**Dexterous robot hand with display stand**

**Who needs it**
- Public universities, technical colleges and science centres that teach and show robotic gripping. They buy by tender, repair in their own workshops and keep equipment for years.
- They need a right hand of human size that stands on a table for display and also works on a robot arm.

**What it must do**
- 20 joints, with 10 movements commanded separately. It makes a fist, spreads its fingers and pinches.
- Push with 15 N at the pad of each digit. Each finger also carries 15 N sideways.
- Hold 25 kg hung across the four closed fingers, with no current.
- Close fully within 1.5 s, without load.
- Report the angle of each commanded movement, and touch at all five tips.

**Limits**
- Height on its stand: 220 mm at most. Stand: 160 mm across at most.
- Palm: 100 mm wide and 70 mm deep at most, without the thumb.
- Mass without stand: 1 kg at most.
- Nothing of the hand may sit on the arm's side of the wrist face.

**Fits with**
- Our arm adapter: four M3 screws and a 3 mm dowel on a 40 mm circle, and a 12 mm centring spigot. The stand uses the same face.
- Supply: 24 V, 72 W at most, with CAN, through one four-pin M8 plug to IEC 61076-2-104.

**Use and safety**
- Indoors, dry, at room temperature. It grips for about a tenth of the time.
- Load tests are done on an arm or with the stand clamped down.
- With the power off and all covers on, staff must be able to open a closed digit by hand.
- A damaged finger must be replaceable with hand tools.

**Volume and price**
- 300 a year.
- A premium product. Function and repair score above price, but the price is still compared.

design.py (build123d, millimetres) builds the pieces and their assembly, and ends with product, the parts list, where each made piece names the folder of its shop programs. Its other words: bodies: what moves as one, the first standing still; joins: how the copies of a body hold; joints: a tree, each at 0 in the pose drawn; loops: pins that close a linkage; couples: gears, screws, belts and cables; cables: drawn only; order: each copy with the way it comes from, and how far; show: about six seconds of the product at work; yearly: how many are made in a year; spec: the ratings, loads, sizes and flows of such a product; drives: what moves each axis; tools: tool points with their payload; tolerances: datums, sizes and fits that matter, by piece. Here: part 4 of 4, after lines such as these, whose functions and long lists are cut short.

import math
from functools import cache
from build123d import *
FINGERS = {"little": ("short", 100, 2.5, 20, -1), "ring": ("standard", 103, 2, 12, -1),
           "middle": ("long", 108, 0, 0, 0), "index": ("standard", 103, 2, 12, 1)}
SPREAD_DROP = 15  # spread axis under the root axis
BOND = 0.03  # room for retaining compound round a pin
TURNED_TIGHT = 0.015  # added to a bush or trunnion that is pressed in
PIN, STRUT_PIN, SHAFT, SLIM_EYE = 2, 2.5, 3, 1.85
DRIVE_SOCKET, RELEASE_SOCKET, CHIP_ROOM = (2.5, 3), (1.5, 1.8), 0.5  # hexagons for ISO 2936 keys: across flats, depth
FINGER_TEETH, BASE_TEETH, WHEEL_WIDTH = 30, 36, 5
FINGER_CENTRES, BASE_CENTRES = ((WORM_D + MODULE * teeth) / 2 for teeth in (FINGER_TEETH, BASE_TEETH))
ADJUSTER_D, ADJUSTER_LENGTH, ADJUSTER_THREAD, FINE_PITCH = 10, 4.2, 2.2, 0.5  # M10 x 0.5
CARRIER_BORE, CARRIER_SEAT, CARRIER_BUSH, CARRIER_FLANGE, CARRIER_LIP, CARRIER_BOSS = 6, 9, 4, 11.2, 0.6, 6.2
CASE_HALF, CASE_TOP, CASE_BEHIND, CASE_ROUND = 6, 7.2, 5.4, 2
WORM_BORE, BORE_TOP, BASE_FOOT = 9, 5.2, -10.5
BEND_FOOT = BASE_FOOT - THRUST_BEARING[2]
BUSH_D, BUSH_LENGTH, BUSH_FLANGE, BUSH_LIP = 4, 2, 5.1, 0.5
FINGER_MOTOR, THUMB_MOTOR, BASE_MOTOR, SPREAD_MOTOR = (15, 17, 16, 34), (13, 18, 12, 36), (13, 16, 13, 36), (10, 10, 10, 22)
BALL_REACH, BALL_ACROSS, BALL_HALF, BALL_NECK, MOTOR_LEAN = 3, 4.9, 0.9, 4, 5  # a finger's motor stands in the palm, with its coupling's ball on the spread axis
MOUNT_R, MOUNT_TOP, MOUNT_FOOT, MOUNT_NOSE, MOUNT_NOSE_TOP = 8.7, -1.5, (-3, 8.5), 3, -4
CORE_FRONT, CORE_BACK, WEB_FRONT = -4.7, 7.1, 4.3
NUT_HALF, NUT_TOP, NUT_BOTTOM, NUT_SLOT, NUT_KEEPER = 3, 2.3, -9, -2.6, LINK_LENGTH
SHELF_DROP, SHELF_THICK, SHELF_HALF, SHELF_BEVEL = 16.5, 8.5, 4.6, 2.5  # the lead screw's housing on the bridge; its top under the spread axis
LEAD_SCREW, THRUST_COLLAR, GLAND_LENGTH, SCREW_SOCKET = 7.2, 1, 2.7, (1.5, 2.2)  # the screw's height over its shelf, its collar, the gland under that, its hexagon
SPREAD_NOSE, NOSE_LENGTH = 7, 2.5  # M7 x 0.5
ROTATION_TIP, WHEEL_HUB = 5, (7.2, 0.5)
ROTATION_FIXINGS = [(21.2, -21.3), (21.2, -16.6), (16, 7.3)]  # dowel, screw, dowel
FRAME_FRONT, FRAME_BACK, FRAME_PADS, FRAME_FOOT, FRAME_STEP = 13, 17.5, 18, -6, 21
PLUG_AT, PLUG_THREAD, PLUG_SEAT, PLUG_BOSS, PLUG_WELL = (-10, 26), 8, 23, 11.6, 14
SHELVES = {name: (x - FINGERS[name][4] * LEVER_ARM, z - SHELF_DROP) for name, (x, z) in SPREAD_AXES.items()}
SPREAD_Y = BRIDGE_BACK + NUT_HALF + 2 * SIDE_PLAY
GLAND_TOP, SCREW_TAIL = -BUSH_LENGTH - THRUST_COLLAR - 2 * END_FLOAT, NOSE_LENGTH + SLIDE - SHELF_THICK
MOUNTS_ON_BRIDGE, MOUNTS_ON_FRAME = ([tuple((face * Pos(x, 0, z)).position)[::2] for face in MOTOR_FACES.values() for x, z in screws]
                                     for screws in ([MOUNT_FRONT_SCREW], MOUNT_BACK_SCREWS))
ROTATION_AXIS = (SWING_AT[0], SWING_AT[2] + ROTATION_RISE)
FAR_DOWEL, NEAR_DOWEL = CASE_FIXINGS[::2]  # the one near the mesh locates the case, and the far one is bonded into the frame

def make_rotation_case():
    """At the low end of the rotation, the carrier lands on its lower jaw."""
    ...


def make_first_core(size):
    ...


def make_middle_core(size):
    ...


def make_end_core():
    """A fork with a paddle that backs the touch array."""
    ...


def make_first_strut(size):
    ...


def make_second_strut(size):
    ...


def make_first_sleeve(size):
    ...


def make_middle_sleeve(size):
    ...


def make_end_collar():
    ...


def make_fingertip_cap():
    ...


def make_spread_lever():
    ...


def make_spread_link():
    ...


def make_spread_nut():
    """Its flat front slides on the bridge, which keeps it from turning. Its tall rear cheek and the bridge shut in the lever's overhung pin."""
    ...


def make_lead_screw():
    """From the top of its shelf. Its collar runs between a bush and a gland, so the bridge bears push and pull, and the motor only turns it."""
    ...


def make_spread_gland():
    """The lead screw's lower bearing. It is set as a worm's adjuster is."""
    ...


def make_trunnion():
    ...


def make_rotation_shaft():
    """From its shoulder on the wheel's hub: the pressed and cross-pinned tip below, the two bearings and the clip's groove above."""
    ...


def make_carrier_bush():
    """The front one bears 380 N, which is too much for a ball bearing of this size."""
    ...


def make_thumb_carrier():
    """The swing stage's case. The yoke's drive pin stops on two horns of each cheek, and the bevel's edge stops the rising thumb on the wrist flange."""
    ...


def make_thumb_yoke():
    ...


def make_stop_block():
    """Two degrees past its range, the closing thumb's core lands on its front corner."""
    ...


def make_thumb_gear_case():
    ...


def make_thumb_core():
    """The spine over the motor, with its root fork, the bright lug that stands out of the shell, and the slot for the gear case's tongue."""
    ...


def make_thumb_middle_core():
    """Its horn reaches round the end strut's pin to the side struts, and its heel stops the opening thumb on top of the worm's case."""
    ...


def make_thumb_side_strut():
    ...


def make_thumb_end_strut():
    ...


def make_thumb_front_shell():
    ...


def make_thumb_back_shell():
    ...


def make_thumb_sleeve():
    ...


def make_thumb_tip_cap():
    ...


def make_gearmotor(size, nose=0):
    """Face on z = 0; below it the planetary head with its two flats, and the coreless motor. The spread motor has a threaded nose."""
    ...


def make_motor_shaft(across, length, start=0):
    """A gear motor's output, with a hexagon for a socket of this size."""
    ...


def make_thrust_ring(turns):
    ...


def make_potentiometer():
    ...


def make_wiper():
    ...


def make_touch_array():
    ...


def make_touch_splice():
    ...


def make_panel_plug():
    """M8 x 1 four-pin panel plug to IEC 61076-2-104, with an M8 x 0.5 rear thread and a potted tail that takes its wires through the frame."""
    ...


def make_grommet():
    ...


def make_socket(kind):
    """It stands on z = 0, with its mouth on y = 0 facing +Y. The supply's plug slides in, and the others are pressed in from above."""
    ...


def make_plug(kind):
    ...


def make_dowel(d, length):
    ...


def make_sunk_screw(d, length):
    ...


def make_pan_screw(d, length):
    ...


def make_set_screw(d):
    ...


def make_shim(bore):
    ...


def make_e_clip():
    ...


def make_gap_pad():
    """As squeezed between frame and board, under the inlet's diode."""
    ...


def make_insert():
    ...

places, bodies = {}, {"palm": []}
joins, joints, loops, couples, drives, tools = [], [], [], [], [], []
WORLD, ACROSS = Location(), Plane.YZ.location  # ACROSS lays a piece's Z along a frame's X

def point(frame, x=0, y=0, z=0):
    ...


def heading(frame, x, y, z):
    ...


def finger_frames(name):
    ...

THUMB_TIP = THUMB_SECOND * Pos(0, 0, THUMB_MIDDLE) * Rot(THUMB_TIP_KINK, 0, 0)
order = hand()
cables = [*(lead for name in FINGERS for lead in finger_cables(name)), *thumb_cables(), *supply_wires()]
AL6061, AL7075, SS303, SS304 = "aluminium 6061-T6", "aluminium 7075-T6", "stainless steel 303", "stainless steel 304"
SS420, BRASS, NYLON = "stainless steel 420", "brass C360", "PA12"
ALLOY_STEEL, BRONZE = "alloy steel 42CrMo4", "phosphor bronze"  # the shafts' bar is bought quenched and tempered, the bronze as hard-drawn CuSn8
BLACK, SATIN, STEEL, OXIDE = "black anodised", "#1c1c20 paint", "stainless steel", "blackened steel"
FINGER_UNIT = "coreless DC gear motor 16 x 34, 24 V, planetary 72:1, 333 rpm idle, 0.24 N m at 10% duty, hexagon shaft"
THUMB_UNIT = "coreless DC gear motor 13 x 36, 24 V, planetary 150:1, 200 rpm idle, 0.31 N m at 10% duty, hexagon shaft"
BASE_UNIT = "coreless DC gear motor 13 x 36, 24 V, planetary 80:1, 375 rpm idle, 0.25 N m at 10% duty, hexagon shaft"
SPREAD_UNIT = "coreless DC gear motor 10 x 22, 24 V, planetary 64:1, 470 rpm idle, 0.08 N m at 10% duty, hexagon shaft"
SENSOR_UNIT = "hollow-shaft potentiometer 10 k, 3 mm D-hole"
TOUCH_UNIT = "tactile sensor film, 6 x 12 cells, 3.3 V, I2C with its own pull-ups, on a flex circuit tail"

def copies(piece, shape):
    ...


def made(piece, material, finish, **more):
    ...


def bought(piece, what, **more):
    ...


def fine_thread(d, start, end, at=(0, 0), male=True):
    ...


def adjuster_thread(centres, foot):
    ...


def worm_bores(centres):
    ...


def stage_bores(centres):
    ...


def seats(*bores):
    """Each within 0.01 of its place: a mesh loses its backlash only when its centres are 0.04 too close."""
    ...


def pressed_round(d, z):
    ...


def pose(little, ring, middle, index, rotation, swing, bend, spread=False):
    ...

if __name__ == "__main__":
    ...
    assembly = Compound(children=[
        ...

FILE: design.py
        *copies("Second strut short", make_second_strut("short")),  # Second strut short
        *copies("Finger first sleeve short", make_first_sleeve("short")),  # Finger first sleeve short
        *copies("Finger middle sleeve short", make_middle_sleeve("short")),  # Finger middle sleeve short
        *copies("Finger first core standard", make_first_core("standard")),  # Finger first core standard
        *copies("Finger middle core standard", make_middle_core("standard")),  # Finger middle core standard
        *copies("First strut standard", make_first_strut("standard")),  # First strut standard
        *copies("Second strut standard", make_second_strut("standard")),  # Second strut standard
        *copies("Finger first sleeve standard", make_first_sleeve("standard")),  # Finger first sleeve standard
        *copies("Finger middle sleeve standard", make_middle_sleeve("standard")),  # Finger middle sleeve standard
        *copies("Finger first core long", make_first_core("long")),  # Finger first core long
        *copies("Finger middle core long", make_middle_core("long")),  # Finger middle core long
        *copies("First strut long", make_first_strut("long")),  # First strut long
        *copies("Second strut long", make_second_strut("long")),  # Second strut long
        *copies("Finger first sleeve long", make_first_sleeve("long")),  # Finger first sleeve long
        *copies("Finger middle sleeve long", make_middle_sleeve("long")),  # Finger middle sleeve long
        *copies("Finger end core", make_end_core()),  # Finger end core
        *copies("Finger end collar", make_end_collar()),  # Finger end collar
        *copies("Fingertip cap", make_fingertip_cap()),  # Fingertip cap
        *copies("Spread lever", make_spread_lever()),  # Spread lever
        *copies("Spread link", make_spread_link()),  # Spread link
        *copies("Spread nut", make_spread_nut()),  # Spread nut
        *copies("Spread lead screw", make_lead_screw()),  # Spread lead screw
        *copies("Spread gland", make_spread_gland()),  # Spread gland
        *copies("Spread trunnion", make_trunnion()),  # Spread trunnion
        *copies("Rotation gear case", make_rotation_case()),  # Rotation gear case
        *copies("Rotation shaft", make_rotation_shaft()),  # Rotation shaft
        *copies("Carrier bush", make_carrier_bush()),  # Carrier bush
        *copies("Thumb carrier", make_thumb_carrier()),  # Thumb carrier
        *copies("Thumb yoke", make_thumb_yoke()),  # Thumb yoke
        *copies("Thumb stop block", make_stop_block()),  # Thumb stop block
        *copies("Thumb gear case", make_thumb_gear_case()),  # Thumb gear case
        *copies("Thumb core", make_thumb_core()),  # Thumb core
        *copies("Thumb middle core", make_thumb_middle_core()),  # Thumb middle core
        *copies("Thumb side strut", make_thumb_side_strut()),  # Thumb side strut
        *copies("Thumb end strut", make_thumb_end_strut()),  # Thumb end strut
        *copies("Thumb front shell", make_thumb_front_shell()),  # Thumb front shell
        *copies("Thumb back shell", make_thumb_back_shell()),  # Thumb back shell
        *copies("Thumb sleeve", make_thumb_sleeve()),  # Thumb sleeve
        *copies("Thumb fingertip cap", make_thumb_tip_cap()),  # Thumb fingertip cap
        *copies("Finger gearmotor", make_gearmotor(FINGER_MOTOR)),  # Finger gearmotor
        *copies("Finger gearmotor shaft", make_motor_shaft(DRIVE_SOCKET[0], BALL_REACH + BALL_HALF)),  # Finger gearmotor shaft
        *copies("Thumb bend gearmotor", make_gearmotor(THUMB_MOTOR)),  # Thumb bend gearmotor
        *copies("Thumb bend gearmotor shaft", make_motor_shaft(*DRIVE_SOCKET)),  # Thumb bend gearmotor shaft
        *copies("Thumb base gearmotor", make_gearmotor(BASE_MOTOR)),  # Thumb base gearmotor
        *copies("Thumb base gearmotor shaft", make_motor_shaft(*DRIVE_SOCKET)),  # Thumb base gearmotor shaft
        *copies("Spread gearmotor", make_gearmotor(SPREAD_MOTOR, SPREAD_NOSE)),  # Spread gearmotor
        *copies("Spread gearmotor shaft", make_motor_shaft(*SCREW_SOCKET, NOSE_LENGTH)),  # Spread gearmotor shaft
        *copies("Thrust bearing shaft washer", make_thrust_ring(turns=True)),  # Thrust bearing shaft washer
        *copies("Thrust bearing housing washer", make_thrust_ring(turns=False)),  # Thrust bearing housing washer
        *copies("Joint potentiometer", make_potentiometer()),  # Joint potentiometer
        *copies("Potentiometer wiper", make_wiper()),  # Potentiometer wiper
        *copies("Touch sensor array", make_touch_array()),  # Touch sensor array
        *copies("Touch lead splice", make_touch_splice()),  # Touch lead splice
        *copies("Supply and CAN plug", make_panel_plug()),  # Supply and CAN plug
        *copies("Cable grommet", make_grommet()),  # Cable grommet
        *copies("Socket motor", make_socket("motor")),  # Socket motor
        *copies("Plug motor", make_plug("motor")),  # Plug motor
        *copies("Socket angle", make_socket("angle")),  # Socket angle
        *copies("Plug angle", make_plug("angle")),  # Plug angle
        *copies("Socket touch", make_socket("touch")),  # Socket touch
        *copies("Plug touch", make_plug("touch")),  # Plug touch
        *copies("Socket supply", make_socket("supply")),  # Socket supply
        *copies("Plug supply", make_plug("supply")),  # Plug supply
        *copies("Dowel 2x4", make_dowel(2, 4)),  # Dowel 2x4
        *copies("Dowel 2x6", make_dowel(2, 6)),  # Dowel 2x6
        *copies("Dowel 2x8", make_dowel(2, 8)),  # Dowel 2x8
        *copies("Dowel 2x10", make_dowel(2, 10)),  # Dowel 2x10
        *copies("Dowel 2x12", make_dowel(2, 12)),  # Dowel 2x12
        *copies("Dowel 2.5x16", make_dowel(2.5, 16)),  # Dowel 2.5x16
        *copies("Dowel 3x10", make_dowel(3, 10)),  # Dowel 3x10
        *copies("Dowel 3x12", make_dowel(3, 12)),  # Dowel 3x12
        *copies("Sensor screw", make_pan_screw(1.6, 3)),  # Sensor screw
        *copies("Board screw", make_pan_screw(2, 6)),  # Board screw
        *copies("Mount screw", make_pan_screw(2, 6)),  # Mount screw
        *copies("Bridge screw", make_pan_screw(3, 8)),  # Bridge screw
        *copies("Motor set screw", make_set_screw(3)),  # Motor set screw
        *copies("Wheel set screw", make_set_screw(2)),  # Wheel set screw
        *copies("Cover screw", make_pan_screw(2, 8)),  # Cover screw
        *copies("Thumb shell screw", make_pan_screw(2, 16)),  # Thumb shell screw
        *copies("Sleeve screw", make_sunk_screw(2, 4)),  # Sleeve screw
        *copies("Cover foot screw", make_sunk_screw(2, 8)),  # Cover foot screw
        *copies("Long sunk screw", make_sunk_screw(2, 10)),  # Long sunk screw
        *copies("Frame screw", make_sunk_screw(3, 8)),  # Frame screw
        *copies("Wrist screw", make_sunk_screw(3, 12)),  # Wrist screw
        *copies("Rotation shaft shim washer", make_shim(CARRIER_BORE)),  # Rotation shaft shim washer
        *copies("Front pivot shim washer", make_shim(SHAFT)),  # Front pivot shim washer
        *copies("Rear pivot shim washer", make_shim(SHAFT + 1)),  # Rear pivot shim washer
        *copies("Rotation shaft clip", make_e_clip()),  # Rotation shaft clip
        *copies("Thermal gap pad", make_gap_pad()),  # Thermal gap pad
        *copies("Insert", make_insert()),  # Insert
    ])

product = {
    "name": "Five-finger dexterous robot hand on a display plate",
    "yearly": 300,
    "pieces": dict([
        made("Display plate", AL6061, BLACK),
        made("Wrist flange", SS303, OXIDE),
        made("Palm frame", AL7075, BLACK),
        made("Knuckle bridge", SS303, STEEL,
             threads=[fine_thread(SPREAD_NOSE, z - SHELF_THICK, z + GLAND_TOP + FINE_PITCH, (x, SPREAD_Y), male=False) for x, z in SHELVES.values()]),
        made("Frame post", SS303, STEEL),
        made("Palm cover", NYLON, SATIN),
        made("Back cover", NYLON, SATIN),
        made("Controller board", "FR4", "green plastic"),
        made("Finger worm", ALLOY_STEEL, OXIDE),
        made("Thumb bend worm", ALLOY_STEEL, OXIDE),
        made("Thumb base worm", ALLOY_STEEL, OXIDE),
        made("Finger worm adjuster", BRONZE, "bronze", threads=[fine_thread(ADJUSTER_D, 0, ADJUSTER_THREAD)]),
        made("Thumb worm adjuster", BRONZE, "bronze", threads=[fine_thread(ADJUSTER_D, 0, ADJUSTER_THREAD)]),
        made("Coupling cup", ALLOY_STEEL, OXIDE),
        made("Coupling ball", BRONZE, "bronze"),
        made("Bend worm wheel", BRONZE, "bronze"),
        made("Swing worm wheel", BRONZE, "bronze"),
        made("Rotation worm wheel", BRONZE, "bronze"),
        made("Wheel shaft", ALLOY_STEEL, OXIDE),
        made("Wheel shaft bush", BRONZE, "bronze"),
        made("Finger gear case", AL7075, "aluminium", threads=adjuster_thread(FINGER_CENTRES, BEND_FOOT)),
        made("Fixed gear case", AL7075, "aluminium", threads=adjuster_thread(FINGER_CENTRES, BEND_FOOT)),
        made("Finger motor mount", AL6061, BLACK),
        made("Finger first core short", AL7075, BLACK),
        made("Finger middle core short", AL7075, BLACK),
        made("First strut short", SS304, STEEL),
        made("Second strut short", SS304, STEEL),
        made("Finger first sleeve short", NYLON, SATIN),
        made("Finger middle sleeve short", NYLON, SATIN),
        made("Finger first core standard", AL7075, BLACK),
        made("Finger middle core standard", AL7075, BLACK),
        made("First strut standard", SS304, STEEL),
        made("Second strut standard", SS304, STEEL),
        made("Finger first sleeve standard", NYLON, SATIN),
        made("Finger middle sleeve standard", NYLON, SATIN),
        made("Finger first core long", AL7075, BLACK),
        made("Finger middle core long", AL7075, BLACK),
        made("First strut long", SS304, STEEL),
        made("Second strut long", SS304, STEEL),
        made("Finger first sleeve long", NYLON, SATIN),
        made("Finger middle sleeve long", NYLON, SATIN),
        made("Finger end core", AL7075, BLACK),
        made("Finger end collar", NYLON, SATIN),
        made("Fingertip cap", "silicone", "black rubber"),
        made("Spread lever", SS420, STEEL),
        made("Spread link", SS304, STEEL),
        made("Spread nut", BRASS, "brass", threads=[fine_thread(SHAFT, NUT_BOTTOM, NUT_SLOT, male=False)]),
        made("Spread lead screw", ALLOY_STEEL, OXIDE, threads=[fine_thread(SHAFT, 0, LEAD_SCREW)]),
        made("Spread gland", BRONZE, "bronze", threads=[fine_thread(SPREAD_NOSE, 0, GLAND_LENGTH)]),
        made("Spread trunnion", ALLOY_STEEL, OXIDE),
        made("Rotation gear case", AL7075, BLACK, threads=adjuster_thread(BASE_CENTRES, BASE_FOOT)),
        made("Rotation shaft", ALLOY_STEEL, OXIDE),
        made("Carrier bush", BRONZE, "bronze"),
        made("Thumb carrier", AL7075, BLACK, threads=adjuster_thread(BASE_CENTRES, BASE_FOOT)),
        made("Thumb yoke", SS420, STEEL),  # its bar is bought quenched and tempered, as 1.4021 QT800
        made("Thumb stop block", BRASS, "brass"),
        made("Thumb gear case", AL7075, "aluminium", threads=adjuster_thread(FINGER_CENTRES, BEND_FOOT)),
        made("Thumb core", AL7075, "aluminium"),
        made("Thumb middle core", AL7075, "aluminium"),
        made("Thumb side strut", SS304, STEEL),
        made("Thumb end strut", SS304, STEEL),
        made("Thumb front shell", NYLON, SATIN),
        made("Thumb back shell", NYLON, SATIN),
        made("Thumb sleeve", NYLON, SATIN),
        made("Thumb fingertip cap", "silicone", "black rubber"),
        bought("Finger gearmotor", FINGER_UNIT, finish="steel", grams=33),
        bought("Finger gearmotor shaft", FINGER_UNIT, finish="steel", grams=0.4),
        bought("Thumb bend gearmotor", THUMB_UNIT, finish="steel", grams=23),
        bought("Thumb bend gearmotor shaft", THUMB_UNIT, finish="steel", grams=0.4),
        bought("Thumb base gearmotor", BASE_UNIT, finish="steel", grams=25),
        bought("Thumb base gearmotor shaft", BASE_UNIT, finish="steel", grams=0.4),
        bought("Spread gearmotor", SPREAD_UNIT, finish="steel", grams=10, threads=[fine_thread(SPREAD_NOSE, 0, NOSE_LENGTH)]),
        bought("Spread gearmotor shaft", SPREAD_UNIT, finish="steel", grams=0.4),
        bought("Thrust bearing shaft washer", "thrust ball bearing F4-9M 4x9x4", finish="steel", grams=0.4),
        bought("Thrust bearing housing washer", "thrust ball bearing F4-9M 4x9x4", finish="steel", grams=0.8),
        bought("Joint potentiometer", SENSOR_UNIT, finish="black plastic", grams=0.3),
        bought("Potentiometer wiper", SENSOR_UNIT, finish="white plastic", grams=0.05),
        bought("Touch sensor array", TOUCH_UNIT, finish="#b06a1e plastic", grams=0.2),
        bought("Touch lead splice", "potted 4-way solder terminal, supplied on the film's flex circuit tail", finish="black plastic", grams=0.02),
        bought("Supply and CAN plug", "M8 four-pin panel plug 30 V 4 A", finish="steel", grams=8, threads=[fine_thread(PLUG_THREAD, 0, -4)]),
        bought("Cable grommet", "oval cable grommet 11 x 4.4", material="rubber EPDM", finish="black rubber"),
        bought("Socket motor", "JST BM02B-ACHSS socket, 2-way, 50 V 1.5 A", finish="white plastic", grams=0.03),
        bought("Plug motor", "JST ACHR-02V-S plug, 2-way, 50 V 1.5 A", finish="white plastic", grams=0.02),
        bought("Socket angle", "JST BM03B-ACHSS socket, 3-way, 50 V 1 A", finish="white plastic", grams=0.04),
        bought("Plug angle", "JST ACHR-03V-S plug, 3-way, 50 V 1 A", finish="white plastic", grams=0.03),
        bought("Socket touch", "JST BM04B-ACHSS-A socket, 4-way, 50 V 1 A", finish="white plastic", grams=0.05),
        bought("Plug touch", "JST ACHR-04V-A-S plug, 4-way, 50 V 1 A", finish="white plastic", grams=0.04),
        bought("Socket supply", "Molex Pico-Lock 504050 socket, 4-way, 150 V 3.5 A", finish="white plastic", grams=0.3),
        bought("Plug supply", "Molex Pico-Lock 504051 plug, 4-way, 150 V 3.5 A", finish="white plastic", grams=0.2),
        bought("Dowel 2x4", "hardened dowel pin ISO 8734 2 m6 x 4", material=SS420, finish="steel"),
        bought("Dowel 2x6", "hardened dowel pin ISO 8734 2 m6 x 6", material=SS420, finish="steel"),
        bought("Dowel 2x8", "hardened dowel pin ISO 8734 2 m6 x 8", material=SS420, finish="steel"),
        bought("Dowel 2x10", "hardened dowel pin ISO 8734 2 m6 x 10", material=SS420, finish="steel"),
        bought("Dowel 2x12", "hardened dowel pin ISO 8734 2 m6 x 12", material=SS420, finish="steel"),
        bought("Dowel 2.5x16", "hardened dowel pin ISO 8734 2.5 m6 x 16", material=SS420, finish="steel"),
        bought("Dowel 3x10", "hardened dowel pin ISO 8734 3 m6 x 10", material=SS420, finish="steel"),
        bought("Dowel 3x12", "hardened dowel pin ISO 8734 3 m6 x 12", material=SS420, finish="steel"),
        bought("Sensor screw", "ISO7045 M1.6x3"),
        bought("Board screw", "ISO7045 M2x6"),
        bought("Mount screw", "ISO7045 M2x6"),
        bought("Bridge screw", "ISO7045 M3x8"),
        bought("Motor set screw", "ISO4026 M3x5"),
        bought("Wheel set screw", "ISO4026 M2x3"),
        bought("Cover screw", "ISO7045 M2x8", finish=OXIDE),
        bought("Thumb shell screw", "ISO7045 M2x16", finish=OXIDE),
        bought("Sleeve screw", "ISO10642 M2x4", finish=OXIDE),
        bought("Cover foot screw", "ISO10642 M2x8"),
        bought("Long sunk screw", "ISO10642 M2x10"),
        bought("Frame screw", "ISO10642 M3x8"),
        bought("Wrist screw", "ISO10642 M3x12"),
        bought("Rotation shaft shim washer", "shim washer 6 x 8 x 0.2", material=SS304, finish="steel"),
        bought("Front pivot shim washer", "shim washer DIN 988 3 x 6 x 0.2", material="spring steel", finish="steel"),
        bought("Rear pivot shim washer", "shim washer DIN 988 4 x 8 x 0.2", material="spring steel", finish="steel"),
        bought("Rotation shaft clip", "DIN6799 5"),
        bought("Thermal gap pad", "self-adhesive thermal gap pad 12 x 12 x 0.75, 3 W/mK", material="silicone", finish="grey rubber"),
        bought("Insert", "INSERT M2x3"),
    ]),
    "bodies": bodies, "joins": joins, "joints": joints, "loops": loops, "couples": couples, "drives": drives, "tools": tools,
    "cables": cables,
    "order": order,
    "show": [{"move": pose(0, 0, 0, 0, 25, 0, 0, spread=True), "seconds": 0.9},
             {"move": pose(0, 0, 0, 0, 0, 0, 0), "seconds": 0.9},
             {"move": pose(10, 16, 24, 38, 0, 72, 29.5), "seconds": 1.3},
             {"move": pose(0, 0, 0, 0, 0, 20, 0), "seconds": 0.9},
             {"move": pose(78, 78, 78, 78, 0, 20, 36), "seconds": 1.2},
             {"move": pose(0, 0, 0, 0, 0, 0, 0), "seconds": 1.2}],
    "tolerances": {"Finger gear case": seats(*stage_bores(FINGER_CENTRES), ((0, 0, -SPREAD_DROP), SHAFT)),
                   "Fixed gear case": seats(*stage_bores(FINGER_CENTRES)),
                   "Thumb gear case": seats(*stage_bores(FINGER_CENTRES)),
                   "Thumb carrier": seats(*stage_bores(BASE_CENTRES)),
                   "Rotation gear case": seats(*worm_bores(BASE_CENTRES), *(((CASE_HALF - 1, *at), PIN) for at in ROTATION_FIXINGS[::2])),
                   "Palm frame": seats(((ROTATION_AXIS[0], FRAME_FRONT, ROTATION_AXIS[1]), CARRIER_SEAT),
                                       *(((x, FRAME_FRONT + 1, z), d) for (x, z), d in ((NEAR_DOWEL, PIN), (FAR_DOWEL, PIN + BOND)))),
                   "Finger motor mount": seats(((0, 0, MOUNT_NOSE_TOP), FINGER_MOTOR[0])),
                   "Rotation shaft": pressed_round(ROTATION_TIP + TURNED_TIGHT, -WHEEL_WIDTH),
                   "Carrier bush": pressed_round(CARRIER_SEAT + TURNED_TIGHT, CARRIER_BUSH / 2),
                   "Wheel shaft bush": pressed_round(BUSH_D + TURNED_TIGHT, BUSH_LENGTH / 2),
                   "Spread trunnion": pressed_round(SHAFT + TURNED_TIGHT, -1),
                   "together": [["Finger gear case", "Spread lever"], ["Palm frame", "Wrist flange"], ["Thumb carrier", "Rotation shaft"],
                                ["Thumb core", "Thumb gear case"]]},
    # 25 kg hang in the closed hand; each finger's quarter is stated square to its first segment as it stands
    "spec": {"grams": 800 + 355, "volts": 24, "watts": 72,  # the hand, and its plate, whose mass is an estimate
             "loads": [*({"on": tool["on"], "newtons": 15, "way": heading(frame, 0, 1, 0), "at": tool["at"]} for tool, frame in zip(tools, [WORLD] * 4 + [THUMB_TIP])),
                       *({"on": tool["on"], "newtons": 15, "way": [-1, 0, 0], "at": tool["at"]} for tool in tools[:len(FINGERS)]),  # the hand on its side
                       *({"on": bodies[f"{name} finger first"][0], "newtons": 245 / 4, "way": [0, 1, 0], "at": point(finger_frames(name)[0], 0, CORE_FRONT, 25)}
                         for name in FINGERS)]},
}
